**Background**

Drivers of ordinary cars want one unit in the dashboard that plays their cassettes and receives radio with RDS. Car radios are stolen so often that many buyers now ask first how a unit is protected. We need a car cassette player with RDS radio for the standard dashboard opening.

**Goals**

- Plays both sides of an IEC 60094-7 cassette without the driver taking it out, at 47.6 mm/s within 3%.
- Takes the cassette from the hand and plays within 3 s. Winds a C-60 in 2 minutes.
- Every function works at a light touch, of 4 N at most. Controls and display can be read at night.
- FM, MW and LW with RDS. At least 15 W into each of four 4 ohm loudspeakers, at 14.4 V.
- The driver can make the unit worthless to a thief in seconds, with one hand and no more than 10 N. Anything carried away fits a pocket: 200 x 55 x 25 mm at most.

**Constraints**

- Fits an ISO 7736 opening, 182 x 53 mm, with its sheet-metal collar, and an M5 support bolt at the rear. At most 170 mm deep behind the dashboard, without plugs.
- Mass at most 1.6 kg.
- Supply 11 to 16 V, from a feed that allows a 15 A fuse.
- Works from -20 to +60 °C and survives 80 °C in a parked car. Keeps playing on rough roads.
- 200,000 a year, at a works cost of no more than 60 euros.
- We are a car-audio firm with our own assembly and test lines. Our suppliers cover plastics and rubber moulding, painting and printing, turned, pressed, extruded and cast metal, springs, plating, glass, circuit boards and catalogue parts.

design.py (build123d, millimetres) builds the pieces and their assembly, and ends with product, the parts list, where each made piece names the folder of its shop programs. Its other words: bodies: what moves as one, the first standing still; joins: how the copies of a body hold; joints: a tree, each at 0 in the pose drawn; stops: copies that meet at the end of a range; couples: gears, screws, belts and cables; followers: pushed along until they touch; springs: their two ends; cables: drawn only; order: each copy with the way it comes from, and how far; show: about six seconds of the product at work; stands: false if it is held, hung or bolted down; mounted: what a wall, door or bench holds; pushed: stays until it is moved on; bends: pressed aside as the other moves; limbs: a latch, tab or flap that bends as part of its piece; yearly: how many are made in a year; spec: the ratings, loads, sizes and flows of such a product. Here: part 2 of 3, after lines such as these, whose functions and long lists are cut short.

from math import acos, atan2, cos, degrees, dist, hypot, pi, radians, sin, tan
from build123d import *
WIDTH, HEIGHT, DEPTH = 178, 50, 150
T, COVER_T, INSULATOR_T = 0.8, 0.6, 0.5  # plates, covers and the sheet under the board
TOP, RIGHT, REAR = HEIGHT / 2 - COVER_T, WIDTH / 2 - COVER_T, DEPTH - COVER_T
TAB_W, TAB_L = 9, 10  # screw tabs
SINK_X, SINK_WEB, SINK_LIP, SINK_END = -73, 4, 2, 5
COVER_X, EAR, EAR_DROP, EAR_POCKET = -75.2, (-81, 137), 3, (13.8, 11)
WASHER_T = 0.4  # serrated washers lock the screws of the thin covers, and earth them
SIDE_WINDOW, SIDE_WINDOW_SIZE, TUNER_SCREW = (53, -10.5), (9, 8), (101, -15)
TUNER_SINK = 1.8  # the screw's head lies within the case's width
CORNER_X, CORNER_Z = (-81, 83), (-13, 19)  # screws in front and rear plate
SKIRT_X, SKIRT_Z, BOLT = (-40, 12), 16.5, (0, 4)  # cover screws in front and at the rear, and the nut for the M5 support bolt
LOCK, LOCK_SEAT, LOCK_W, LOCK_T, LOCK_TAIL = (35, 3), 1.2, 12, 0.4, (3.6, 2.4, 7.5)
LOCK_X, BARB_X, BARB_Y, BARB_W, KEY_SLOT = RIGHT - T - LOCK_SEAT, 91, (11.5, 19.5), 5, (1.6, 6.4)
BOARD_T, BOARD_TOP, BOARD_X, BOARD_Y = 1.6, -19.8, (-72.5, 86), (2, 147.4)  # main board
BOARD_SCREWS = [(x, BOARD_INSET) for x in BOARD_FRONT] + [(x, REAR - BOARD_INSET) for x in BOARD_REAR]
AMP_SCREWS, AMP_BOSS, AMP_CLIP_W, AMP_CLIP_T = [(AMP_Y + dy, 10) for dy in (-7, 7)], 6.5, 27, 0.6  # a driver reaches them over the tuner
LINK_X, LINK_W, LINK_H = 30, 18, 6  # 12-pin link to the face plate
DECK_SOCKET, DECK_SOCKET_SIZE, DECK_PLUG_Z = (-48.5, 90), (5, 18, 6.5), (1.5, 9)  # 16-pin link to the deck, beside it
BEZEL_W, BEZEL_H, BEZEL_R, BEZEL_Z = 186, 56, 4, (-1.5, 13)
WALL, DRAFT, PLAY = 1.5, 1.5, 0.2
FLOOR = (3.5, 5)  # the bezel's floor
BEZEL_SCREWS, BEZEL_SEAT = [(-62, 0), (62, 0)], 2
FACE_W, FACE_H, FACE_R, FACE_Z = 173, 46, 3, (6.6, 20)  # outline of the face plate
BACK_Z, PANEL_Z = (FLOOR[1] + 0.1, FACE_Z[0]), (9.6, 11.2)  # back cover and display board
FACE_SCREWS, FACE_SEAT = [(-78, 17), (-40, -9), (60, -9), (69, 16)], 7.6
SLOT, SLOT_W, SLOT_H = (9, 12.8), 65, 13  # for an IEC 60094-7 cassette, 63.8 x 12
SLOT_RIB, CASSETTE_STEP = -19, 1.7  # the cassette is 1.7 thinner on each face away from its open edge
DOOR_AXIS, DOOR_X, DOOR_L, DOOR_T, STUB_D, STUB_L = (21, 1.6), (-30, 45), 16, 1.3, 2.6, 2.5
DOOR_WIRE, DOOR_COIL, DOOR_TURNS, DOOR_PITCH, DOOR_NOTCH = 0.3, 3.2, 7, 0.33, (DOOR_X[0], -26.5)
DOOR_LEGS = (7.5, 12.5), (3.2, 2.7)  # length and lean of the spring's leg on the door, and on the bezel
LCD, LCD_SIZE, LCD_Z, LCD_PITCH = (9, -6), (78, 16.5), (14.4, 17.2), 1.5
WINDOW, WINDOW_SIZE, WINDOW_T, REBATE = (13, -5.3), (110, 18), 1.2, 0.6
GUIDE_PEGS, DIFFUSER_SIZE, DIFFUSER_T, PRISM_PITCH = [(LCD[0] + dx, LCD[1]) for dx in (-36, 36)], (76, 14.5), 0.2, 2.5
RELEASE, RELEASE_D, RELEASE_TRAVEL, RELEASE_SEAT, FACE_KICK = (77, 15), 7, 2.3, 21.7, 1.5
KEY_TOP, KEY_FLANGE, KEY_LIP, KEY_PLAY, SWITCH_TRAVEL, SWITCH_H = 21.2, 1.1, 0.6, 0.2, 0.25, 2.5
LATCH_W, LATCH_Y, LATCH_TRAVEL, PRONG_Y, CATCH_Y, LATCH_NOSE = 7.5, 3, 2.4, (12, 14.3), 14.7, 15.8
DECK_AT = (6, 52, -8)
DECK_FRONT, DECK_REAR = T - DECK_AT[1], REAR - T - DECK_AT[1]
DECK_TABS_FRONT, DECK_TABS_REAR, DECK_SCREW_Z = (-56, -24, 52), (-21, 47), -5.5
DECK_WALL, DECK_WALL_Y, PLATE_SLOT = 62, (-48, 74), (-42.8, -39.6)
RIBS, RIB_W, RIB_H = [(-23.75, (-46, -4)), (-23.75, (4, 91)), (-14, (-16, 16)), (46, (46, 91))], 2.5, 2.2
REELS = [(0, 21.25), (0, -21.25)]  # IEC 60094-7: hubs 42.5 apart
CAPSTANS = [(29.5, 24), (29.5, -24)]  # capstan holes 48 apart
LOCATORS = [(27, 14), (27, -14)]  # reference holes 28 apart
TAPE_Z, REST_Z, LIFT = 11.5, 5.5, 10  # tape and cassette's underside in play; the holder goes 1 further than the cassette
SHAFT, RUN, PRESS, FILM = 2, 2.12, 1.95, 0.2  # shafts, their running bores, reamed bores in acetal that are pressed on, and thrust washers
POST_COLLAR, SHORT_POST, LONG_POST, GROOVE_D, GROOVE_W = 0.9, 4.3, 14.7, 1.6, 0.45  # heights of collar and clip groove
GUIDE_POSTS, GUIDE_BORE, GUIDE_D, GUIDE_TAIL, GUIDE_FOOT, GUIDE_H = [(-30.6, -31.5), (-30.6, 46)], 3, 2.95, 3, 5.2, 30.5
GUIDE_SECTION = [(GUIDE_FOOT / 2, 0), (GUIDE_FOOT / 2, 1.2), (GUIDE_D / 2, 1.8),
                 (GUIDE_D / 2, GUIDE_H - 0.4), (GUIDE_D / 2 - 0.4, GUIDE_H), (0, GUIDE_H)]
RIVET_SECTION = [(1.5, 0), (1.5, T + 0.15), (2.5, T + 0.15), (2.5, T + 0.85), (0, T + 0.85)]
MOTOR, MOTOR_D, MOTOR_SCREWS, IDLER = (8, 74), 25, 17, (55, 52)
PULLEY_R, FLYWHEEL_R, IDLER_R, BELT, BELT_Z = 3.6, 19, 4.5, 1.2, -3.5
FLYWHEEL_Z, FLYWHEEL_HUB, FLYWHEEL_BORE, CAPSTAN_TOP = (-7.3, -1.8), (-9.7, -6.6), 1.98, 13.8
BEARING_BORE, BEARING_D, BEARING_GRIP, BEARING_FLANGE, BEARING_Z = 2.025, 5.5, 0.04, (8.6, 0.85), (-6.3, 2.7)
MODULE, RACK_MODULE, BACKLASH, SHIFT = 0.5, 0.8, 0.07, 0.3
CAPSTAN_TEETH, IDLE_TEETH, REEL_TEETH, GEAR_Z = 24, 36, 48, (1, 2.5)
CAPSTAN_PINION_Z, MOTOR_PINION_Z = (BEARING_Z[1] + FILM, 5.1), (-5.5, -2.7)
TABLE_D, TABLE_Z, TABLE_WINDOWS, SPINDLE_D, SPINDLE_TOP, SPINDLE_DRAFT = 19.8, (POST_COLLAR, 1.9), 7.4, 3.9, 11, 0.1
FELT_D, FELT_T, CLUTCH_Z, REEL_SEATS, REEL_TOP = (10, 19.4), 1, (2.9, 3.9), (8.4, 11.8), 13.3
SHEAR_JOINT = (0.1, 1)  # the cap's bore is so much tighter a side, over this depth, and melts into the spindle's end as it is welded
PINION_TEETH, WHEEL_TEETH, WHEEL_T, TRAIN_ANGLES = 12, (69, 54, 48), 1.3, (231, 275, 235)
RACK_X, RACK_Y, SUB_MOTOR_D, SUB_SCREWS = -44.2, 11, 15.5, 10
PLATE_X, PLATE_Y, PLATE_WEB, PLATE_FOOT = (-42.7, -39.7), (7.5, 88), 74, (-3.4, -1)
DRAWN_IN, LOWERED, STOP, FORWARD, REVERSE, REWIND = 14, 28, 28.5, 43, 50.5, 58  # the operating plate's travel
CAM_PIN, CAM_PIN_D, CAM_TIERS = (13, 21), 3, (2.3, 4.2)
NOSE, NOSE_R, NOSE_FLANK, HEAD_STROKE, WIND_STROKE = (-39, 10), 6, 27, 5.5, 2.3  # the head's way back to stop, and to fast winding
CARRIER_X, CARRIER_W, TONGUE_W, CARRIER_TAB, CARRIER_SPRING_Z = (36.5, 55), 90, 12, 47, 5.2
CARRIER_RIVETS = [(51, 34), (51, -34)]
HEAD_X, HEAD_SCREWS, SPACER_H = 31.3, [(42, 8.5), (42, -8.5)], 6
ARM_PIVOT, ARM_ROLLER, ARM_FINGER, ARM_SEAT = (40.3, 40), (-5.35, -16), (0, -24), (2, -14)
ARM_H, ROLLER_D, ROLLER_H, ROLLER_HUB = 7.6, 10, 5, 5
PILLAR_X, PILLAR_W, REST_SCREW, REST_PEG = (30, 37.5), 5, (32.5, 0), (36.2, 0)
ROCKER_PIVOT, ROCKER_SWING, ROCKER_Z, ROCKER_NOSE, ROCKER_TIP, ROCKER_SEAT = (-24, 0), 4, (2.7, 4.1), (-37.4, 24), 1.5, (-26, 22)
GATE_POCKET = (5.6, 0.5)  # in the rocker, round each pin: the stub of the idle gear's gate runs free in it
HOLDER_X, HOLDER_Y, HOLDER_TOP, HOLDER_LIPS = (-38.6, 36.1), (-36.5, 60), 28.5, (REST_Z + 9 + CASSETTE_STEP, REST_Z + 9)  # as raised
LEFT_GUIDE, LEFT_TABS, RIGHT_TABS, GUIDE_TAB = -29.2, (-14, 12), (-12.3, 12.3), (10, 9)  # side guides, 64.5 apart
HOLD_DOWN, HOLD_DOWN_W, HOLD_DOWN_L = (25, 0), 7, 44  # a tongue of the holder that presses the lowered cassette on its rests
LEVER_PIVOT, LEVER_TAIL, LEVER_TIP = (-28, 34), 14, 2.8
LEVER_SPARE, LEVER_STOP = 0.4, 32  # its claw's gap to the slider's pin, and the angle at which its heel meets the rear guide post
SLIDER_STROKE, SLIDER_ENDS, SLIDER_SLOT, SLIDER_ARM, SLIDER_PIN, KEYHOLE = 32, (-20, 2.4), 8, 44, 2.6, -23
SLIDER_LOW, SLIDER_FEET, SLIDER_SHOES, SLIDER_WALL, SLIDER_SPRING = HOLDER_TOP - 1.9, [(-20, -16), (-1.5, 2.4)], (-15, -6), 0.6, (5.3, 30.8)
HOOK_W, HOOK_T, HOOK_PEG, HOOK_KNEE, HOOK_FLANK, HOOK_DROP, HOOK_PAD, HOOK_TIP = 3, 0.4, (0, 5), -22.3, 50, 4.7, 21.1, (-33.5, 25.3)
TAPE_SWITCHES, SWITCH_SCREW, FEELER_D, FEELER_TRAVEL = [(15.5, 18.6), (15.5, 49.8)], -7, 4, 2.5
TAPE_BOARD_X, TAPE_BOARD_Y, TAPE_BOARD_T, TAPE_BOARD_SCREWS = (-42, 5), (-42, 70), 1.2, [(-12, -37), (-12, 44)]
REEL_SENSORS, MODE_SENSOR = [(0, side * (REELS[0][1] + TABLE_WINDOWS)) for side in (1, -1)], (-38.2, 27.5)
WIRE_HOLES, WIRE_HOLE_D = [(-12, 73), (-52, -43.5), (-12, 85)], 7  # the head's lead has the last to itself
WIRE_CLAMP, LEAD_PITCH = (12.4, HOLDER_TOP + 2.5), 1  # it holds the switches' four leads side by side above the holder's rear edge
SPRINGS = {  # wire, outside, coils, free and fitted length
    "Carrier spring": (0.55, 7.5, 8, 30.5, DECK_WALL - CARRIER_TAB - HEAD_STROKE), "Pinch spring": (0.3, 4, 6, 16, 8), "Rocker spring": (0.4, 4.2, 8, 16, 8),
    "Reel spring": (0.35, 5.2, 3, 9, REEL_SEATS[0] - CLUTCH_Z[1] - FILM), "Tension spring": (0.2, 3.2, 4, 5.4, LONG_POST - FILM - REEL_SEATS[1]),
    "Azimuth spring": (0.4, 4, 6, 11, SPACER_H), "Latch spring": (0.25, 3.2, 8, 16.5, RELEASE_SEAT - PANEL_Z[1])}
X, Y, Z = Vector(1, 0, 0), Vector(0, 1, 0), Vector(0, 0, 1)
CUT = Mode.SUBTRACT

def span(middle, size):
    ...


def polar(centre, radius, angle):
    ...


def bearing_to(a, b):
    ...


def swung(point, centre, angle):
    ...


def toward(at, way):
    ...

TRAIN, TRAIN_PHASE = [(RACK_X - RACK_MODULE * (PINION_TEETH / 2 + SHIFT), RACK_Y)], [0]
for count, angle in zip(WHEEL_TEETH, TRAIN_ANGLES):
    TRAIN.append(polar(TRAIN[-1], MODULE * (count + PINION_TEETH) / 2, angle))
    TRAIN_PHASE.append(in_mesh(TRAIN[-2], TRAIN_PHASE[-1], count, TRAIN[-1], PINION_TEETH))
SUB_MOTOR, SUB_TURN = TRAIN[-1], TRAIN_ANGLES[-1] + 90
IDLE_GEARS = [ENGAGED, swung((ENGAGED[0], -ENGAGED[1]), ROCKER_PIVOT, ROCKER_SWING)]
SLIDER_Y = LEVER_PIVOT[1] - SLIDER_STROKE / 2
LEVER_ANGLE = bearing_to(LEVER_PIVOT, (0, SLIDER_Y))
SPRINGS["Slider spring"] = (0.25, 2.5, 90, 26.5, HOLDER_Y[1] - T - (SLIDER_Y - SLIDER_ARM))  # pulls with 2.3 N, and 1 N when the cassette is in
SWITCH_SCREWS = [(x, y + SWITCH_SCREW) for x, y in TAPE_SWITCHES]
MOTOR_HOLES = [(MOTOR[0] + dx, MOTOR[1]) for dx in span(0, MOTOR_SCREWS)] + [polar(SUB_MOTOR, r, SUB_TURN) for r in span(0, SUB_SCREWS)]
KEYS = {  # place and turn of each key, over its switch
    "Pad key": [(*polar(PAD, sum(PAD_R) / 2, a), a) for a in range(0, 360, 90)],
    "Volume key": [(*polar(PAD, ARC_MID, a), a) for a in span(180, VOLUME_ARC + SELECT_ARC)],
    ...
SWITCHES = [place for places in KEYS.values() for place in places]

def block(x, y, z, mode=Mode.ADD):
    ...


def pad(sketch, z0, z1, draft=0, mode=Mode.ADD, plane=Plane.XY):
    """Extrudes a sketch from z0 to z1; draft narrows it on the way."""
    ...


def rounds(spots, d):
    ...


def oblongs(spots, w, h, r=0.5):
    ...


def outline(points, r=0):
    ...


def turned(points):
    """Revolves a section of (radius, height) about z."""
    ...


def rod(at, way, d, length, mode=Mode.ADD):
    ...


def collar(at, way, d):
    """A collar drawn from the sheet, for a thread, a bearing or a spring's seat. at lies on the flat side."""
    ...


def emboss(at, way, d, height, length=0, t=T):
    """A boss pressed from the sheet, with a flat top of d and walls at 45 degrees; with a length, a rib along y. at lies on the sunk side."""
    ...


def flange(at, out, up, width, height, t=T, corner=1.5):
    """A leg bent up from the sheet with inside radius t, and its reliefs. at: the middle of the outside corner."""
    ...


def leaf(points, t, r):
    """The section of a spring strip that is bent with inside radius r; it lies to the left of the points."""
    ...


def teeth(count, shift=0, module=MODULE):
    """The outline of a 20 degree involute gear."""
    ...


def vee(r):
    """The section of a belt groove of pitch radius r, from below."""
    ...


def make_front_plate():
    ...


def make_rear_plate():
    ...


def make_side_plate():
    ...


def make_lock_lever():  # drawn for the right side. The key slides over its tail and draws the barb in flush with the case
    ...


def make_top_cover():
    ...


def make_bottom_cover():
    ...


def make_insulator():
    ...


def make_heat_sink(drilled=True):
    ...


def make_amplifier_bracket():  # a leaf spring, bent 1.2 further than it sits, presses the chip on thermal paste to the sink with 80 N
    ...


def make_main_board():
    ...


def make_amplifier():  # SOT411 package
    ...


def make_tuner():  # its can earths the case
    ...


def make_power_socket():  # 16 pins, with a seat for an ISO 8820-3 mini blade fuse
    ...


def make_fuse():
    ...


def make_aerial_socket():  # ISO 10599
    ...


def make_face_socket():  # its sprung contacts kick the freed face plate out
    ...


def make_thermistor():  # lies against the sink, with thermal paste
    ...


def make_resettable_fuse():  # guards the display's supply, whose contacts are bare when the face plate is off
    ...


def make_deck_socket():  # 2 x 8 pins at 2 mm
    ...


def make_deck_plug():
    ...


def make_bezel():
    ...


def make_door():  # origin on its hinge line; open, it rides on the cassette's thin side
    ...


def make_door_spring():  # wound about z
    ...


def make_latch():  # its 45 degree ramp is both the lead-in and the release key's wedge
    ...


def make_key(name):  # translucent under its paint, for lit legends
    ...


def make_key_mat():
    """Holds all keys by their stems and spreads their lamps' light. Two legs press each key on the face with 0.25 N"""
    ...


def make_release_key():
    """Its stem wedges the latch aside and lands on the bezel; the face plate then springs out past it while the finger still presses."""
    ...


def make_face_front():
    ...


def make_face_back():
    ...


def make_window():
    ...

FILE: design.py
def make_light_guide():  # carries the LCD. Prisms in its back, deeper away from the lamps, turn their light to the front
    back, last = PANEL_Z[1], 13
    with BuildPart() as part:
        pad(oblongs([LCD], *LCD_SIZE), back, LCD_Z[0], 1)
        pad(oblongs([LCD], DIFFUSER_SIZE[0] + PLAY, DIFFUSER_SIZE[1] + PLAY), LCD_Z[0] - DIFFUSER_T, LCD_Z[0], 0, CUT)
        pad(rounds(GUIDE_PEGS, 2), back, PANEL_Z[0])
        for k in range(-last, last + 1):
            x, deep = LCD[0] + k * PRISM_PITCH, 0.5 - 0.02 * abs(k)
            pad(outline([(x - deep, back), (x + deep, back), (x, back + deep)]), *span(-LCD[1], LCD_SIZE[1] - 2), 0, CUT, Plane.XZ)
    return part.part


def make_diffuser():
    with BuildPart() as part:
        pad(oblongs([LCD], *DIFFUSER_SIZE), LCD_Z[0] - DIFFUSER_T, LCD_Z[0])
    return part.part

def make_lcd():
    with BuildPart() as part:
        block(span(LCD[0], LCD_SIZE[0]), span(LCD[1], LCD_SIZE[1]), LCD_Z)
        block(span(LCD[0], 43 * LCD_PITCH), span(LCD[1] + LCD_SIZE[1] / 2 + 0.15, 0.3), (PANEL_Z[1], LCD_Z[1] - 1))  # its row of pins
    return part.part


def panel_outline():
    x, y, notch, low = FACE_W / 2 - 2.2, FACE_H / 2 - 2, span(SLOT[0], SLOT_W + 6), SLOT[1] - SLOT_H / 2 - 2.25
    return [(-x, -y), (x, -y), (x, y), (notch[1], y), (notch[1], low), (notch[0], low), (notch[0], y), (-x, y)]


PANEL_HOLES = [(p, 2.4) for p in FACE_SCREWS] + [(p, 2.2) for p in GUIDE_PEGS] + [(RELEASE, 2.6)]


def make_display_board():
    with BuildPart() as part:
        pad(outline(panel_outline(), 1), 0, BOARD_T)
        for spot, d in PANEL_HOLES:
            rod((*spot, 0), Z, d, BOARD_T, CUT)
    return part.part


def make_face_plug():
    with BuildPart() as part:
        block(span(LINK_X, LINK_W), (BOARD_TOP, BOARD_TOP + LINK_H), (BACK_Z[0], PANEL_Z[0]))
    return part.part


def make_key_switch():
    with BuildPart() as part:
        block(span(0, 4.2), span(0, 3.2), (0, 1.9))
        rod((0, 0, 1 - SWITCH_TRAVEL), Z, 2.1, 2, CUT)
    return part.part


def make_switch_plunger():
    with BuildPart() as part:
        rod((0, 0, 1), Z, 2, SWITCH_H - 1)
    return part.part


# ---- Tape deck
def make_chassis():
    front, rear, right, ear = DECK_FRONT + T, DECK_REAR - T, DECK_WALL - 2 * T, DECK_TABS_REAR[1] + TAB_W / 2
    with BuildPart() as part:
        with BuildSketch():
            add(outline([(right, front), (right, 76), (ear, 76), (ear, rear), (-30, rear), (-30, 80), (-48, 80), (-48, 20), (-67, 20), (-67, -24),
                         (-78, -24), (-78, front), (PLATE_SLOT[0], front), (PLATE_SLOT[0], PLATE_WEB), (PLATE_SLOT[1], PLATE_WEB), (PLATE_SLOT[1], front)], 0.4))
            for spots, d in (([*REELS, *TRAIN[:-1], IDLER, ROCKER_PIVOT, *CARRIER_RIVETS], SHAFT), (MOTOR_HOLES, 2.2),
                             ([MOTOR], 7), (WIRE_HOLES, WIRE_HOLE_D), ([SUB_MOTOR], 4.5), ([REST_SCREW], 2.4), ([REST_PEG], 1.7), (GUIDE_POSTS, GUIDE_TAIL)):
                add(rounds(spots, d), mode=CUT)
            add(oblongs(REEL_SENSORS, 7.8, 7.8), mode=CUT)
            under_carrier = [*HEAD_SCREWS, ARM_PIVOT, (ARM_PIVOT[0], -ARM_PIVOT[1])]
            add(oblongs([(x + HEAD_STROKE / 2, y) for x, y in under_carrier], HEAD_STROKE + 4, 4, 1.5), mode=CUT)
        extrude(amount=-T)
        for tabs, y, out in ((DECK_TABS_FRONT, DECK_FRONT, -Y), (DECK_TABS_REAR, DECK_REAR, Y)):
            for x in tabs:
                flange((x, y, 0), out, -Z, TAB_W, TAB_L)
                collar((x, y, DECK_SCREW_Z), -out, 3)
        for x, (start, end) in RIBS:
            emboss((x, (start + end) / 2, 0), -Z, RIB_W, RIB_H, end - start)
        flange((DECK_WALL + T, sum(DECK_WALL_Y) / 2, -T), X, Z, DECK_WALL_Y[1] - DECK_WALL_Y[0], 11)
        collar((DECK_WALL + T, 0, CARRIER_SPRING_Z), -X, 4.5)
        seat = ROCKER_SEAT[0] + SPRINGS["Rocker spring"][4] + T
        for y in (ROCKER_SEAT[1], -ROCKER_SEAT[1]):  # rests for the cassette's thin side; one also seats the rocker spring
            flange((seat, y, -T), X, Z, 6, T + REST_Z + CASSETTE_STEP)
        collar((seat, ROCKER_SEAT[1], sum(ROCKER_Z) / 2), -X, 2.2)
        for capstan, screw in zip(CAPSTANS, TAPE_BOARD_SCREWS):
            collar((*capstan, 0), -Z, BEARING_D)
            collar((*screw, 0), -Z, 2)
    return part.part


def staked(d):
    """The section of a tail that is riveted over behind the sheet, from the axis."""
    return [(0, -T - 0.5), (d / 2 + 0.4, -T - 0.5), (d / 2 + 0.5, -T), (d / 2, -T), (d / 2, 0)]


def post_section(groove):
    return [(2, 0), (2, POST_COLLAR), (SHAFT / 2, POST_COLLAR), (SHAFT / 2, groove + 2 * GROOVE_W), (0, groove + 2 * GROOVE_W)]


def make_post(groove):  # grooved for a 1.6 slit washer
    with BuildPart() as part:
        turned(staked(SHAFT) + post_section(groove))
        add(make_ring(GROOVE_D, SHAFT, (groove, groove + GROOVE_W)), mode=CUT)
    return part.part


def make_guide_post():  # its riveted tail draws its broad foot down on the chassis
    with BuildPart() as part:
        turned(staked(GUIDE_TAIL) + GUIDE_SECTION)
    return part.part


def make_shoulder_rivet():
    with BuildPart() as part:
        turned(staked(SHAFT) + RIVET_SECTION)
    return part.part


def make_bearing():  # its pores hold oil
    (low, high), (rim, flange_t), r = BEARING_Z, BEARING_FLANGE, (BEARING_D + BEARING_GRIP) / 2
    with BuildPart() as part:
        turned([(BEARING_BORE / 2, low), (r, low), (r, 0), (rim / 2, 0), (rim / 2, flange_t), (r, flange_t), (r, high), (BEARING_BORE / 2, high)])
    return part.part


def capstan_section(r):
    low = FLYWHEEL_HUB[0]
    return [(0, low), (r - 0.25, low), (r, low + 0.4), (r, CAPSTAN_TOP - 0.4), (r - 0.25, CAPSTAN_TOP), (0, CAPSTAN_TOP)]


def make_capstan():
    with BuildPart() as part:
        turned(capstan_section(SHAFT / 2))
    return part.part


def make_flywheel(cast=False):  # groove and bore are cut in one chucking
    (low, high), (foot, hub), rim = FLYWHEEL_Z, FLYWHEEL_HUB, FLYWHEEL_R + 0.4
    bore, groove = (0, []) if cast else (FLYWHEEL_BORE / 2, vee(FLYWHEEL_R))
    with BuildPart() as part:
        turned([(bore, foot), (3, foot), (5.4, low), (rim, low), *groove, (rim, high), (14.8, high), (14.5, low + 2.2), (14, low + 1.7), (4.2, low + 1.7), (3.2, hub), (bore, hub)])
    return part.part

def make_motor_pulley():
    (low, high), rim = span(BELT_Z, 3.6), PULLEY_R + 0.4
    with BuildPart() as part:
        turned([(FLYWHEEL_BORE / 2, low), (rim, low), *vee(PULLEY_R), (rim, high), (FLYWHEEL_BORE / 2, high)])
    return part.part


def make_idler_pulley():  # the recess takes a clip
    low, high, rim = -T - SHORT_POST + PLAY, -T - POST_COLLAR, IDLER_R + 0.4
    with BuildPart() as part:
        turned([(RUN / 2, low), (RUN / 2, high), (rim, high), *vee(IDLER_R)[::-1], (rim, low - 0.4), (2.3, low - 0.4), (2.3, low)])
    return part.part


def make_belt():
    """It passes behind the forward flywheel, so that the capstans turn opposite ways. Radii are negative where it runs clockwise."""
    wheels = [(MOTOR, -PULLEY_R), (CAPSTANS[0], FLYWHEEL_R), (IDLER, -IDLER_R), (CAPSTANS[1], -FLYWHEEL_R)]
    runs = []
    for (a, ra), (b, rb) in zip(wheels, wheels[1:] + wheels[:1]):
        side = bearing_to(a, b) - degrees(acos((ra - rb) / dist(a, b)))
        runs.append((polar(a, ra, side), polar(b, rb, side)))
    with BuildPart() as part:
        with BuildLine(Plane.XY.offset(BELT_Z)) as path:
            for run, following in zip(runs, runs[1:] + runs[:1]):
                TangentArc(run[1], following[0], tangent=Line(*run) % 1)
        with BuildSketch(Plane((*runs[0][0], BELT_Z), x_dir=Z, z_dir=Vector(runs[0][1]) - Vector(runs[0][0]))):
            Rectangle(BELT, BELT, 45)
        sweep(path=path.wire())
    return part.part


def make_capstan_pinion(bore=PRESS):  # a bell over the bearing's top; it is pressed on against a 0.1 shim, for end play
    (seat, top), inner = CAPSTAN_PINION_Z, BEARING_D / 2 + 0.3
    with BuildPart() as part:
        turned([(inner, GEAR_Z[1]), (inner + 1.2, GEAR_Z[1]), (inner + 1.2, seat + 1), (2.5, seat + 1), (2.5, top), (bore / 2, top), (bore / 2, seat), (inner, seat)])
        pad(teeth(CAPSTAN_TEETH).make_holes([Wire.make_circle(inner)]), *GEAR_Z)
    return part.part

def make_motor_pinion(bore=PRESS):
    with BuildPart() as part:
        pad(teeth(PINION_TEETH, SHIFT).make_holes([Wire.make_circle(bore / 2)]), *MOTOR_PINION_Z)
    return part.part


def make_reduction_gear(count, module=MODULE):  # the wheel lies below its pinion; the rack's pinion reaches over the post's collar
    height = SHORT_POST - POST_COLLAR - PLAY
    with BuildPart() as part:
        pad(teeth(count, -SHIFT), 0, WHEEL_T)
        pad(teeth(PINION_TEETH, SHIFT, module), WHEEL_T, height + (T if module == RACK_MODULE else 0))
        pad(rounds([(0, 0)], RUN), 0, height, 0, CUT)
        pad(rounds([(0, 0)], 4.4), height, height + T, 0, CUT)
    return part.part


def make_idle_gear():
    with BuildPart() as part:
        add(make_ring(2.6, 5, (0, GEAR_Z[0])))
        pad(teeth(IDLE_TEETH).make_holes([Wire.make_circle(1.3)]), *GEAR_Z)
    return part.part


def make_reel_table():  # it turns with the cassette's hub, and four windows show the white felt on it to the reel sensor
    (low, high), boss, r = TABLE_Z, (FELT_D[0] - PLAY) / 2, SPINDLE_D / 2
    with BuildPart() as part:
        turned([(RUN / 2, low), (TABLE_D / 2, low), (TABLE_D / 2, high), (boss, high), (boss, high + 0.6), (r, high + 0.6), (r - SPINDLE_DRAFT, SPINDLE_TOP), (RUN / 2, SPINDLE_TOP)])
        pad(rounds([polar((0, 0), TABLE_WINDOWS, a) for a in range(0, 360, 90)], 3.2), low, high, 0, CUT)
    return part.part


def make_reel_gear():  # a cup that lies on the felt, and runs on the table's spindle
    (seat, top), inner, bore = CLUTCH_Z, TABLE_D / 2 + 0.3, (SPINDLE_D + PLAY) / 2
    with BuildPart() as part:
        turned([(inner, GEAR_Z[1]), (inner + 1, GEAR_Z[1]), (inner + 1, top), (bore, top), (bore, seat), (inner, seat)])
        pad(teeth(REEL_TEETH).make_holes([Wire.make_circle(inner)]), *GEAR_Z)
    return part.part


def make_clutch_felt():  # slips at 0.3 x 2.1 N x 7.6 mm, and with the spring's washer at 5.5 mN m
    with BuildPart() as part:
        with BuildSketch():
            Circle(FELT_D[1] / 2)
            Circle(FELT_D[0] / 2, mode=CUT)
        extrude(amount=FELT_T)
    return part.part


def make_reel():
    """A cap on the table's spindle that shuts in the clutch's spring. Six pointed splines for the IEC 60094-7 hub, 10 in its bore and 8 across its teeth."""
    (clutch, tension), low, r = REEL_SEATS, CLUTCH_Z[1] + 0.5, SPINDLE_D / 2 - SPINDLE_DRAFT
    tight, step = r - SHEAR_JOINT[0], SPINDLE_TOP - SHEAR_JOINT[1]
    with BuildPart() as part:
        turned([(2.85, low), (3.85, low), (3.75, REEL_TOP - 0.6), (3.2, REEL_TOP), (2.2, REEL_TOP), (2.1, tension), (RUN / 2 + 0.1, tension),
                (RUN / 2 + 0.1, SPINDLE_TOP), (tight, SPINDLE_TOP), (tight, step), (r + 0.01, step - 0.2), (r + 0.03, clutch), (2.75, clutch)])
        spline = pad(outline([(3, -0.6), (4.8, -0.6), (4.8, 0.6), (3, 0.6)]), low, REEL_TOP - 0.8, 0.7, Mode.PRIVATE)
        spline = spline.chamfer(0.45, None, spline.edges().group_by(Axis.Z)[-1])
        with PolarLocations(0, 6):
            add(spline)
    return part.part


def make_operating_plate():
    """Its slot lowers the holder, its finger ejects, its lower cam frees the head (23 degrees) and its upper cam reverses (16 degrees)."""
    (back, face), (first, last), (sole, instep), (pin_y, pin_z), (nose_x, nose_y) = PLATE_X, PLATE_Y, PLATE_FOOT, CAM_PIN, NOSE
    finger, wall_end = LEVER_PIVOT[1] - LEVER_TAIL * sin(radians(LEVER_ANGLE)) - LEVER_TIP, pin_y + REWIND + 5
    out, home, winding, pitch = nose_x + HEAD_STROKE, nose_x - 0.3, nose_x + WIND_STROKE, pi * RACK_MODULE
    lifted, under_lever = swung(ROCKER_NOSE, ROCKER_PIVOT, -ROCKER_SWING)[0] - ROCKER_TIP, HOLDER_TOP - 1.5
    with BuildPart() as part:
        with BuildSketch(Plane.YZ.offset(back)):
            Polygon((first, sole), (last, sole), (last, instep), (PLATE_WEB, instep), (PLATE_WEB, 0), (last, 0), (last, CAM_TIERS[1]), (wall_end, CAM_TIERS[1]),
                    (wall_end, under_lever - LIFT), (finger + LOWERED - DRAWN_IN, under_lever - LIFT), (finger, under_lever),
                    (finger, HOLDER_TOP + 1.8), (finger - 4, HOLDER_TOP + 1.8), (finger - 6, 25), (first, 25), align=None)
            with BuildLine():
                Polyline(*[(pin_y + y, pin_z + 0.05 - drop) for y, drop in ((0, 0), (DRAWN_IN, 0), (LOWERED, LIFT), (REWIND - 0.1, LIFT))])
                offset(amount=CAM_PIN_D / 2 + 0.1)
            make_face(mode=CUT)
        extrude(amount=face - back)
        cam = (out, STOP - 0.5), (home, FORWARD - 1.5), (home, REVERSE + 1.3), (winding, REWIND - 0.2)
        pad(outline([(face, first), (out, first), *[(x, nose_y + travel) for x, travel in cam], (winding, last), (face, last)]), 0, CAM_TIERS[0])
        pad(outline([(face, ROCKER_NOSE[1] + FORWARD - 1.7), (lifted, ROCKER_NOSE[1] + REVERSE - 0.6), (lifted, last), (face, last)]), *CAM_TIERS)
        block((RACK_X - RACK_MODULE, back), (first, PLATE_WEB), (0, 1.5))
        block((face, face + 3), PLATE_Y, PLATE_FOOT)
        for travel in (0, STOP, FORWARD, REVERSE, REWIND):  # notches that the mode sensor counts
            block((face, face + 3), span(MODE_SENSOR[1] + travel, 2), PLATE_FOOT, CUT)
        tooth = [(RACK_X + RACK_MODULE * up, side * (pitch / 4 - BACKLASH / 2 + RACK_MODULE * up * tan(radians(20)))) for side, up in ((-1, 1.25), (-1, -1), (1, -1), (1, 1.25))]
        rack = [(x, RACK_Y + (k + 0.5) * pitch + y) for k in range(-1, round(REWIND / pitch) + 2) for x, y in tooth]
        pad(outline([(back, rack[0][1]), *rack, (back, rack[-1][1])]), *PLATE_FOOT)
    return part.part


def make_head_carrier():  # drawn in its play position
    (near, far), tongue, wing = CARRIER_X, TONGUE_W / 2, CARRIER_W / 2
    apex, cheek = NOSE[0] + NOSE_R - NOSE_R / cos(radians(NOSE_FLANK)), NOSE[1] + 5.5
    flank = lambda y: (apex + abs(y - NOSE[1]) * tan(radians(NOSE_FLANK)), y)
    with BuildPart() as part:
        with BuildSketch() as blank:
            Polygon(flank(NOSE[1]), flank(-tongue), (near, -tongue), (near, -wing), (far, -wing), (far, wing), (near, wing), (near, tongue),
                    (-20, tongue), (-30, cheek), flank(cheek), align=None)
            nose, *corners = blank.vertices().sort_by(Axis.X)
            fillet(nose, NOSE_R)
            fillet([blank.vertices().sort_by_distance(v)[0] for v in corners], 1.5)
            add(oblongs([(ROCKER_PIVOT[0] - HEAD_STROKE / 2, 0)], HEAD_STROKE + 4.6, 4 + PLAY, 2), mode=CUT)
            add(oblongs([((sum(PILLAR_X) - HEAD_STROKE - 0.2) / 2, 0)], PILLAR_X[1] - PILLAR_X[0] + HEAD_STROKE + 0.2, PILLAR_W + PLAY, 0.4), mode=CUT)
            add(oblongs([(x - HEAD_STROKE / 2, y) for x, y in CARRIER_RIVETS], HEAD_STROKE + 3.4, 3.2, 1.5), mode=CUT)
            add(oblongs([(ARM_PIVOT[0] + ARM_FINGER[0] + 1, y) for y in span(0, 2 * (ARM_PIVOT[1] + ARM_FINGER[1]))], 5, 4), mode=CUT)
            add(rounds([ARM_PIVOT, (ARM_PIVOT[0], -ARM_PIVOT[1])], SHAFT), mode=CUT)
        extrude(amount=T)
        seat = ARM_PIVOT[0] + ARM_SEAT[0] + SPRINGS["Pinch spring"][4] + T
        for y in span(0, 2 * (ARM_PIVOT[1] + ARM_SEAT[1])):
            flange((seat, y, 0), X, Z, 6.5, TAPE_Z + 3.5)
            collar((seat, y, TAPE_Z), -X, 2.2)
        flange((CARRIER_TAB, 0, 0), X, Z, TAB_W, CARRIER_SPRING_Z + 4.4)
        collar((CARRIER_TAB - T, 0, CARRIER_SPRING_Z), X, 4.5)
        for spot in HEAD_SCREWS:
            collar((*spot, 0), Z, 2)
    return part.part


def make_head():
    ear = T + SPACER_H
    with BuildPart() as part:
        block((HEAD_X, HEAD_X + 13), span(0, 11), (ear, 2 * TAPE_Z - ear - 0.5))
        fillet(part.edges().filter_by(Axis.Z).group_by(Axis.X)[0], 4)
        pad(oblongs([(HEAD_SCREWS[0][0], 0)], 4.6, 2 * HEAD_SCREWS[0][1] + 5, 2), ear, ear + 1)
        pad(rounds(HEAD_SCREWS, 2.2), ear, ear + 1, 0, CUT)
    return part.part


def make_pinch_arm(side):
    """side: 1 forward, -1 reverse. Origin on its post."""
    roller, finger, seat = [(x, side * y) for x, y in (ARM_ROLLER, ARM_FINGER, ARM_SEAT)]
    low, high = span(TAPE_Z, ARM_H)
    plan = outline([(x, side * y) for x, y in ((-1.6, 0), (-1.6, -11), (-8, -14), (-8, -18), (-1.6, -21), (-1.6, -25.6), (ARM_SEAT[0], -25.6), (ARM_SEAT[0], 0))], 1)
    with BuildPart() as part:
        for end, hub_end in ((high, high), (low, T + POST_COLLAR)):
            pad(plan, TAPE_Z, end, 0.7)
            pad(rounds([(0, 0)], 5.2), TAPE_Z, hub_end, 0.7)
        pad(rounds([finger], 3.15), low, 0.1, 0.6)
        pad(oblongs([(roller[1], TAPE_Z)], ROLLER_D + 1.4, ROLLER_H + 0.6, 0.3), roller[0] - 3, roller[0] + ROLLER_D / 2 + 0.5, 0.6, CUT, Plane.YZ)
        rod((seat[0] - 0.2, seat[1], TAPE_Z), X, 2.8, 2)
        pad(rounds([(0, 0)], RUN), 0, high, 0, CUT)
        pad(rounds([roller], PRESS), low, high, 0, CUT)
    return part.part


def make_ring(bore, outside, z):
    with BuildPart() as part:
        turned([(bore / 2, z[0]), (outside / 2, z[0]), (outside / 2, z[1]), (bore / 2, z[1])])
    return part.part


def make_roller_tyre():  # ground true on its hub
    return make_ring(ROLLER_HUB, ROLLER_D, span(0, ROLLER_H))


def make_roller_hub():
    return make_ring(RUN, ROLLER_HUB, span(0, ROLLER_H + 0.2))


def make_rocker():
    """Swings one idle gear into mesh, while a horn holds the other side's pinch roller off. Drawn for forward play."""
    jaw = PILLAR_W / 2 + (PILLAR_X[1] - 0.5 - ROCKER_PIVOT[0]) * sin(radians(ROCKER_SWING / 2))
    half = [(ROCKER_PIVOT[0], 6), (11.5, 6), (18, 15), (33, 15), (36, 20.5), (40.2, 20.5), (40.2, 17.8), (38.4, 13.5), (38.4, jaw), (PILLAR_X[0] - 1, jaw)]
    (nose_x, nose_y), (seat_x, seat_y), pocket = ROCKER_NOSE, ROCKER_SEAT, ROCKER_Z[0] + GATE_POCKET[1]
    with BuildPart() as part:
        with BuildSketch(Plane.XY.offset(ROCKER_Z[0])):
            add(outline([swung(p, ROCKER_PIVOT, ROCKER_SWING / 2) for p in half + [(x, -y) for x, y in half[::-1]]], 0.5))
            add(outline([(ROCKER_PIVOT[0] + 7, 0), (seat_x, seat_y - 4), (seat_x, seat_y + 3.5), (nose_x + 3, seat_y + 3.5), (nose_x, nose_y + 1),
                         (nose_x, nose_y - 1), (seat_x - 7, seat_y - 6), (ROCKER_PIVOT[0] - 4, 0)]))
            add([rounds([ROCKER_NOSE], 2 * ROCKER_TIP), oblongs([ROCKER_SEAT], 4, 2.6)])
        extrude(amount=ROCKER_Z[1] - ROCKER_Z[0])
        pad(rounds([ROCKER_PIVOT], 7.4), ROCKER_Z[1], POST_COLLAR, 1)
        pad(rounds(IDLE_GEARS, GATE_POCKET[0]), ROCKER_Z[0], pocket, 0, CUT)
        pad(rounds(IDLE_GEARS, 2.6 - PLAY), 0.3, pocket)
        pad(rounds([ROCKER_PIVOT], RUN), POST_COLLAR, ROCKER_Z[1], 0, CUT)
    return part.part


def make_cassette_rest():
    """Locates the cassette, keeps the rocker down, and stops rocker and head carrier."""
    with BuildPart() as part:
        pad(oblongs([(LOCATORS[0][0] + 2.2, 0)], 10, 2 * LOCATORS[0][1] + 5, 2), REST_Z - 1.2, REST_Z)
        pillar = oblongs([(sum(PILLAR_X) / 2, 0)], PILLAR_X[1] - PILLAR_X[0], PILLAR_W)
        pad(pillar, ROCKER_Z[0], REST_Z)
        pad(pillar, 0, ROCKER_Z[0])
        pad(rounds([REST_PEG], 1.6), -T, 0)
        pad(rounds(LOCATORS, 3.7), REST_Z, REST_Z + 2.6)
        pad(rounds(LOCATORS, 3.7), REST_Z + 2.6, REST_Z + 5.4, 25)
        pad(rounds(LOCATORS, 1.6), REST_Z - 1.2, REST_Z + 2.6, 1, CUT)
        pad(rounds([REST_SCREW], 1.8), 0, REST_Z, 0, CUT)
    return part.part


def make_cassette_holder():  # it rides on two posts, without a separate lifter
    (left, right), (front, rear), (thin, thick), (tab_w, tab_h) = HOLDER_X, HOLDER_Y, HOLDER_LIPS, GUIDE_TAB
    slot, (tongue_x, tip) = (SLIDER_Y + KEYHOLE + SLIDER_ENDS[0] - 0.4, SLIDER_Y + SLIDER_STROKE + SLIDER_ENDS[1]), (HOLD_DOWN[0], HOLD_DOWN[1] - 4)
    with BuildPart() as part:
        with BuildSketch(Plane.XY.offset(HOLDER_TOP)):
            add(oblongs([((left + right - T) / 2, sum(HOLDER_Y) / 2)], right - left - T, rear - front))
            add(oblongs([(0, sum(slot) / 2)], SLIDER_SLOT, slot[1] - slot[0], 0.1), mode=CUT)
            add([oblongs([(0, SLIDER_Y + KEYHOLE + (a + b) / 2)], SLIDER_SLOT + 3.6, b - a + 0.8, 0.3) for a, b in SLIDER_FEET], mode=CUT)
            add([rounds([LEVER_PIVOT], SHAFT), rounds(TAPE_SWITCHES, FEELER_D + 1)], mode=CUT)
            add(oblongs([(tongue_x, tip + HOLD_DOWN_L / 2 + 1.25)], HOLD_DOWN_W + 3, HOLD_DOWN_L + 5.5), mode=CUT)
            add(oblongs([(tongue_x, tip + HOLD_DOWN_L / 2 + 4)], HOLD_DOWN_W, HOLD_DOWN_L + 8, 2))
        extrude(amount=-T)
        emboss((*HOLD_DOWN, HOLDER_TOP), -Z, 2.4, 1)
        for x, out, ends, lip, reach in ((left, -X, HOLDER_Y, thin, 19.5), (right, X, (front, -31.5), thick, 9), (right, X, (33, rear), thick - 0.1, 6)):
            flange((x, sum(ends) / 2, HOLDER_TOP), out, -Z, ends[1] - ends[0], HOLDER_TOP - lip, corner=0)
            flange((x, sum(ends) / 2, lip - T), -Z, -out, ends[1] - ends[0], reach, corner=1)
        for x, y in [(LEFT_GUIDE, y) for y in LEFT_TABS] + [(right, y) for y in RIGHT_TABS]:
            flange((x, y, HOLDER_TOP), X, -Z, tab_w, tab_h)
        for x, lip, width in ((left + 14, thin, 7), (right - 5.5, thick, 4)):  # lead the cassette in
            flange((x, front - 3 * T, lip), -Y, -Z, width, 4 * T, corner=0.6)
        pad(oblongs([(left + 18.5, y) for _, y in (ROCKER_PIVOT, ROCKER_SEAT)], 14, 6, 2), thin - T, thin, 0, CUT)
        flange((SLIDER_SPRING[0], rear, HOLDER_TOP - T), Y, Z, 4, SLIDER_SPRING[1] - HOLDER_TOP + T + 1.3, corner=0.6)
        rod((SLIDER_SPRING[0], rear, SLIDER_SPRING[1]), -Y, 1, T, CUT)
        # The front post guides in two round holes and the rear one in two slots, so that an error of pitch neither binds nor tilts the holder
        pad(rounds(GUIDE_POSTS[:1], GUIDE_BORE), thin - T, HOLDER_TOP, 0, CUT)
        pad(oblongs(GUIDE_POSTS[1:], GUIDE_BORE + 0.06, GUIDE_BORE + 1, 1.4), thin - T, HOLDER_TOP, 0, CUT)
        collar((left, *CAM_PIN), X, 2)
        for spot in SWITCH_SCREWS:
            collar((*spot, HOLDER_TOP), -Z, 2)
    return part.part


def make_slider_lever():
    """Pushes the slider out against its spring. Its claw stops the slider as a cassette is pulled out, and its heel keeps it within the plate's reach in play. Origin on its rivet."""
    edge, post = SLIDER_PIN / 2, swung(GUIDE_POSTS[1], LEVER_PIVOT, -LEVER_STOP)
    claw = hypot(LEVER_PIVOT[0], SLIDER_STROKE / 2) + edge + LEVER_SPARE
    heel, top = post[0] - LEVER_PIVOT[0] + GUIDE_D / 2, post[1] - LEVER_PIVOT[1] + 2
    with BuildPart() as part:
        with BuildSketch():
            add(outline([(-LEVER_TAIL, -1.6), (-2, -4), (4, -4), (claw - 10, edge), (claw, edge), (claw, -4), (claw + 1.5, -4), (claw + 3, edge), (claw + 3, 5.2),
                         (heel + 5, 5.2), (heel + 2, top), (heel, top), (heel, 4.6), (2, 4.6), (-LEVER_TAIL, 1.6)], 0.8))
            add(rounds([(-LEVER_TAIL, 0)], 2 * LEVER_TIP))
            Circle(1.6, mode=CUT)
        extrude(amount=T)
    return part.part

def make_slider():
    """The cassette meets its legs. Feet below the holder's slot and shoes above it guide it, and a long arm carries the spring's peg. Origin under its pin."""
    (front, rear), (spring_x, spring_z), side, gap = SLIDER_ENDS, SLIDER_SPRING, SLIDER_SLOT / 2 - 0.1, HOOK_W / 2 + PLAY
    under, over, bridge, reach = HOLDER_TOP - T - 0.1, HOLDER_TOP + 0.1, SLIDER_FEET[1][0], side + 1.6
    with BuildPart() as part:
        for s in (1, -1):
            block((s * gap, s * side), SLIDER_ENDS, (SLIDER_LOW - HOOK_T, HOLDER_TOP - 0.2))
            block((s * gap, s * side), (SLIDER_WALL, rear), (SLIDER_LOW - 3.5, SLIDER_LOW))
            block((s * gap, s * side), (front, SLIDER_SHOES[1]), (SLIDER_LOW, over + T))
            block((s * side, s * reach), SLIDER_SHOES, (over, over + T))
            for ends in SLIDER_FEET:
                block((s * side, s * reach), ends, (SLIDER_LOW, under))
        block((-gap, gap), (bridge, rear), (SLIDER_LOW, HOLDER_TOP - 0.2))
        block((-side, side), (rear, HOOK_PEG[1] + 3), (SLIDER_LOW, under))
        rod((0, 0, under), Z, SLIDER_PIN, HOLDER_TOP + 2 * T - under)
        block((gap, side), (-SLIDER_ARM - 1.5, front + 4), (over, spring_z + 0.7))
        block((side, spring_x + 0.7), (-SLIDER_ARM - 1.5, -SLIDER_ARM), span(spring_z, 1.4))
        block((spring_x + 0.7, spring_x + 2), (-SLIDER_ARM - 2.5, -SLIDER_ARM), span(spring_z, 1.4))
        rod((*HOOK_PEG, SLIDER_LOW), -Z, 1.6, HOOK_T)
        rod((*HOOK_PEG, SLIDER_LOW - HOOK_T), -Z, 2.6, 0.4)  # staked hot over the hook
    return part.part


def make_slider_hook():
    """Its flank catches 2 deep in the hole round the hub, and is flat enough to let go of a high-friction cassette. As the holder comes down, the reel's post meets its pad and lifts it clear of the hub."""
    level, over_post = SLIDER_LOW - HOOK_T, REELS[0][1] - SLIDER_Y - SLIDER_STROKE
    knee = (HOOK_KNEE, level)
    with BuildPart() as part:
        section = leaf([HOOK_TIP, (over_post, HOOK_PAD), polar(knee, HOOK_DROP, 180 + HOOK_FLANK), knee, (HOOK_PEG[1] + 3, level)], HOOK_T, 3 * HOOK_T)
        pad(section, *span(0, HOOK_W), plane=Plane.YZ)
        rod((*HOOK_PEG, level), Z, 1.6, HOOK_T, CUT)
    return part.part


def make_tape_switch():
    with BuildPart() as part:
        block(span(0, 6), span(0, 7), (0, 3.5))
        block(span(0, 6), (SWITCH_SCREW - 2.5, 0), (0, 1.2))
        rod((0, SWITCH_SCREW, 0), Z, 2.2, 1.2, CUT)
        rod((0, 0, 0), Z, FEELER_D + 0.1, 0.6 + FEELER_TRAVEL, CUT)
    return part.part

def make_tape_feeler():  # the cassette lifts it by 1, and by 2 when lowered
    with BuildPart() as part:
        turned([(0, -4.7), (FEELER_D / 2, -3.55), (FEELER_D / 2, 0.6), (0, 0.6)])
    return part.part


def make_tape_board():
    with BuildPart() as part:
        pad(oblongs([(sum(TAPE_BOARD_X) / 2, sum(TAPE_BOARD_Y) / 2)], TAPE_BOARD_X[1] - TAPE_BOARD_X[0], TAPE_BOARD_Y[1] - TAPE_BOARD_Y[0], 1), 0, TAPE_BOARD_T)
        pad(rounds(TAPE_BOARD_SCREWS, 2.2), 0, TAPE_BOARD_T, 0, CUT)
    return part.part


# ---- Standard parts
def make_motor(d, height, boss, screws, tags):  # its front face is z = 0, its shaft points down
    with BuildPart() as part:
        turned([(0, height), (d / 2, height), (d / 2, 0), (boss / 2, 0), (boss / 2, -1.2), (RUN / 2, -1.2), (RUN / 2, 8), (0, 8)])
        pad(rounds([(x, 0) for x in span(0, screws)], 2), 0, 3, 0, CUT)
        for y in tags:
            block(span(0, 2), span(y, 0.5), (height, height + 2))
    return part.part


def make_pin(z):
    with BuildPart() as part:
        rod((0, 0, z[0]), Z, SHAFT, z[1] - z[0])
    return part.part


def make_screw(d, length, head, height, point=0.3):  # pan head, cross recess
    with BuildPart() as part:
        turned([(0, -length), (max(d / 2 - point, 0.2), -length), (d / 2, point - length), (d / 2, 0), (head / 2, 0), (head / 2, 0.45 * height), (0.3 * head, height), (0, height)])
        with Locations((0, 0, height)), PolarLocations(0, 2, angular_range=180):
            Box(0.5 * head, 0.12 * head, height, mode=CUT)
    return part.part


def make_cam_screw():  # slotted shoulder screw, M2
    r, shoulder = CAM_PIN_D / 2, HOLDER_X[0] - PLATE_X[0] + PLAY
    with BuildPart() as part:
        turned([(0, -2.4), (0.7, -2.4), (1, -2.1), (1, 0), (r, 0), (r, shoulder), (r + 1, shoulder), (r + 1, shoulder + 1.5), (0, shoulder + 1.5)])
        block(span(0, 0.6), span(0, 6), (shoulder + 0.7, shoulder + 1.5), CUT)
    return part.part


def make_lock_rivet():  # round heads, as set
    grip = T + LOCK_T
    with BuildPart() as part:
        with BuildSketch(Plane.XZ):
            with BuildLine():
                Polyline((2.63, 0), (1.5, 0), (1.5, -grip), (2.63, -grip))
                TangentArc((0, -grip - 1.8), (2.63, -grip), tangent=(1, 0))
                Line((0, -grip - 1.8), (0, 1.8))
                TangentArc((0, 1.8), (2.63, 0), tangent=(1, 0))
            make_face()
        revolve(axis=Axis.Z)
    return part.part


def make_weld_nut():  # DIN 929 M5; its spigot points down
    with BuildPart() as part:
        with BuildSketch():
            RegularPolygon(4.5, 6, major_radius=False)
        extrude(amount=3.3)
        rod((0, 0, 0), -Z, 6.9, 0.7)
        rod((0, 0, -0.7), Z, 5, 4, CUT)
    return part.part


def make_grommet():  # it sits in a sheet whose top is z = 0
    r = WIRE_HOLE_D / 2
    with BuildPart() as part:
        turned([(2.25, -T - 1.2), (r + 1, -T - 1.2), (r + 1, -T), (r, -T), (r, 0), (r + 1, 0), (r + 1, 1.2), (2.25, 1.2)])
    return part.part


def make_wire_clamp():  # its jaws pinch the holder's rear edge
    (x, z), rear = WIRE_CLAMP, HOLDER_Y[1]
    with BuildPart() as part:
        block(span(x, 6), (rear - 4.5, rear + 0.8), (HOLDER_TOP - T - 1, z + 1.1))
        block(span(x, 6), (rear - 4.5, rear), span(HOLDER_TOP - T / 2, T - 0.04), CUT)
        block(span(x, 4 * LEAD_PITCH), (rear - 4.5, rear + 0.8), span(z, LEAD_PITCH), CUT)
    return part.part


def make_clip():  # slit washer
    with BuildPart() as part:
        add(make_ring(GROOVE_D, 4, (0, 0.4)))
        block((0, 2), span(0, 0.1), (0, 0.4), CUT)
    return part.part


def make_spring(name):
    wire, outside, _, _, fitted = SPRINGS[name]
    return make_ring(outside - 2 * wire, outside, (0, fitted))


# ---- Where everything stands: the deck is empty, its holder raised and its head drawn back
CASE = Pos(0, 0, BEZEL_H / 2)
FRONT, DECK = CASE * Plane.XZ.location, CASE * Pos(DECK_AT)
CARRIER, UNDER = DECK * Pos(HEAD_STROKE, 0, 0), Pos(0, 0, -T) * Rot(180, 0, 0)
ARMS = [CARRIER * Pos(ARM_PIVOT[0], side * ARM_PIVOT[1]) for side in (1, -1)]
ROLLERS = [arm * Pos(ARM_ROLLER[0], side * ARM_ROLLER[1], TAPE_Z) for arm, side in zip(ARMS, (1, -1))]
PINCH_SEATS = [arm * toward((ARM_SEAT[0], side * ARM_SEAT[1], TAPE_Z), X) for arm, side in zip(ARMS, (1, -1))]
SHORT_POSTS = [*[DECK * Pos(p) * UNDER for p in (*TRAIN[:-1], IDLER)], DECK * Pos(ROCKER_PIVOT)]
LONG_POSTS = [DECK * Pos(p) for p in REELS] + [arm * Pos(0, 0, T) for arm in ARMS]
DOOR, TAPE_BOARD_Z = FRONT * Pos(0, *DOOR_AXIS), -T - SPACER_H
DOOR_SPRING = DOOR * Plane((DOOR_NOTCH[1] - 0.5, 0, 0), x_dir=Z, z_dir=-X).location * Rot(Z=-DOOR_LEGS[0][1])
SPRING_PLACES = {
    "Carrier spring": [CARRIER * toward((CARRIER_TAB, 0, CARRIER_SPRING_Z), X)], "Pinch spring": PINCH_SEATS,
    "Rocker spring": [DECK * toward((*ROCKER_SEAT, sum(ROCKER_Z) / 2), X)], "Reel spring": [DECK * Pos(*p, CLUTCH_Z[1] + FILM) for p in REELS],
    "Tension spring": [DECK * Pos(*p, REEL_SEATS[1]) for p in REELS],
    "Azimuth spring": [CARRIER * Pos(*HEAD_SCREWS[1], T)], "Slider spring": [DECK * toward((SLIDER_SPRING[0], HOLDER_Y[1] - T, SLIDER_SPRING[1]), -Y)],
    "Latch spring": [FRONT * toward((RELEASE[0], LATCH_Y, FLOOR[0] / 2), -Y), FRONT * Pos(*RELEASE, PANEL_Z[1])]}
CASE_SCREWS = {  # M3: where each head bears, and the way it looks
    "front": [((x, 0, z), -Y) for x in CORNER_X for z in CORNER_Z],
    "rear": [((x, REAR, z), Y) for x in CORNER_X for z in CORNER_Z],
    "deck front": [((x + DECK_AT[0], 0, DECK_AT[2] + DECK_SCREW_Z), -Y) for x in DECK_TABS_FRONT],
    "deck rear": [((x + DECK_AT[0], REAR, DECK_AT[2] + DECK_SCREW_Z), Y) for x in DECK_TABS_REAR],
    "board": [((*p, BOARD_TOP - BOARD_T), -Z) for p in BOARD_SCREWS],
    "amplifier": [((SINK_X + AMP_BOSS + AMP_CLIP_T, *p), X) for p in AMP_SCREWS],
    "tuner": [((RIGHT - TUNER_SINK, *TUNER_SCREW), X)], "lock": [((-LOCK_X, *LOCK), -X)],
    "front skirts": [((SKIRT_X[0], -COVER_T, z), -Y) for z in (SKIRT_Z, -SKIRT_Z)], "rear skirts": [((SKIRT_X[1], DEPTH, z), Y) for z in (SKIRT_Z, -SKIRT_Z)],
    "top ear": [((*EAR, HEIGHT / 2 - EAR_DROP), Z)], "bottom ear": [((*EAR, EAR_DROP - HEIGHT / 2), -Z)],
    "bezel": [((x, -BEZEL_SEAT, z), -Y) for x, z in BEZEL_SCREWS]}
SCREW_SEATS = [seat for group in CASE_SCREWS.values() for seat in group]
WASHER_SEATS = [seat for group in ("front skirts", "rear skirts", "top ear", "bottom ear") for seat in CASE_SCREWS[group]]

if __name__ == "__main__":
    key = lambda name: [FRONT * Location((x, y), turn) * cap for cap in [make_key(name)] for x, y, turn in KEYS[name]]
    spring = lambda name: [place * make_spring(name) for place in SPRING_PLACES[name]]
    copies = lambda part, places: [place * part for place in places]
    on_deck = lambda spots, z=0: [DECK * Pos(*p, z) for p in spots]
    phased = lambda spots, phase: [place * Rot(Z=side * phase) for place, side in zip(on_deck(spots), (1, -1))]
    switches = [FRONT * Location((x, y, PANEL_Z[1]), turn) for x, y, turn in SWITCHES]
    upright = lambda k: DECK * Pos(*TRAIN[k], -T - SHORT_POST + 0.1) * Rot(Z=TRAIN_PHASE[k])
    assembly = Compound(children=[
        CASE * make_front_plate(),  # Front plate-1
        CASE * make_rear_plate(),  # Rear plate-1
        CASE * toward((BOLT[0], REAR - T, BOLT[1]), -Y) * make_weld_nut(),  # Support nut-1
        CASE * make_side_plate(),  # Side plate-1
        CASE * make_heat_sink(),  # Heat sink-1
        *copies(make_lock_lever(), [CASE * Pos(0, 0, LOCK[1]) * Rot(Y=turn) for turn in (0, 180)]),  # Lock lever
        CASE * toward((RIGHT - LOCK_SEAT, *LOCK), X) * make_lock_rivet(),  # Lock rivet-1
        CASE * make_top_cover(),  # Top cover-1
        CASE * make_bottom_cover(),  # Bottom cover-1
        CASE * make_insulator(),  # Insulator-1
        CASE * Pos(0, 0, BOARD_TOP - BOARD_T) * make_main_board(),  # Main board-1
        CASE * make_amplifier(),  # Amplifier-1
        CASE * make_amplifier_bracket(),  # Amplifier bracket-1
        CASE * make_tuner(),  # Tuner-1
        CASE * make_power_socket(),  # Power socket-1
        CASE * make_fuse(),  # Fuse-1
        CASE * make_aerial_socket(),  # Aerial socket-1
        CASE * make_face_socket(),  # Face socket-1
        CASE * make_thermistor(),  # Thermistor-1
        CASE * make_resettable_fuse(),  # Resettable fuse-1
        CASE * Pos(*DECK_SOCKET, BOARD_TOP) * make_deck_socket(),  # Deck socket-1
        CASE * Pos(*DECK_SOCKET, BOARD_TOP) * make_deck_plug(),  # Deck plug-1
        *copies(make_screw(3, 6, 5.6, 2.4), [CASE * toward(*s) * Pos(0, 0, WASHER_T if s in WASHER_SEATS else 0) for s in SCREW_SEATS]),  # Case screw
        *copies(make_ring(3.2, 6, (0, WASHER_T)), [CASE * toward(*s) for s in WASHER_SEATS]),  # Lock washer
        FRONT * make_bezel(),  # Bezel-1
        DOOR * make_door(),  # Door-1
        DOOR_SPRING * make_door_spring(),  # Door spring-1
        FRONT * Pos(RELEASE[0], 0, 0) * make_latch(),  # Latch-1
        *spring("Latch spring"),  # Latch spring
        FRONT * make_face_front(),  # Face front-1
        FRONT * make_face_back(),  # Face back-1
        FRONT * Pos(*WINDOW, FACE_Z[1] - REBATE) * make_window(),  # Window-1
        FRONT * Pos(0, 0, PANEL_Z[0]) * make_display_board(),  # Display board-1
        FRONT * make_light_guide(),  # Light guide-1
        FRONT * make_diffuser(),  # Diffuser-1
        FRONT * make_lcd(),  # LCD-1
        FRONT * make_face_plug(),  # Face plug-1
        *copies(make_key_switch(), switches),  # Key switch
        *copies(make_switch_plunger(), switches),  # Switch plunger
        *key("Pad key"),  # Pad key
        *key("Volume key"),  # Volume key
        *key("Select key"),  # Select key
        *key("Round key"),  # Round key
        *key("Tape key"),  # Tape key
        *key("Left preset key"),  # Left preset key
        *key("Right preset key"),  # Right preset key
        FRONT * make_key_mat(),  # Key mat-1
        FRONT * Pos(RELEASE) * make_release_key(),  # Release key-1
        *copies(make_screw(2.2, 9.5, 4.2, 1.8, 1), [FRONT * toward((*p, FACE_SEAT), -Z) for p in FACE_SCREWS]),  # Face screw
        DECK * make_chassis(),  # Chassis-1
        *copies(make_grommet(), on_deck(WIRE_HOLES)),  # Grommet
        *copies(make_post(SHORT_POST), SHORT_POSTS),  # Short post
        *copies(make_post(LONG_POST), LONG_POSTS),  # Long post
        *copies(make_clip(), [p * Pos(0, 0, SHORT_POST) for p in SHORT_POSTS] + [p * Pos(0, 0, LONG_POST) for p in LONG_POSTS]),  # Clip
        *copies(make_guide_post(), on_deck(GUIDE_POSTS)),  # Guide post
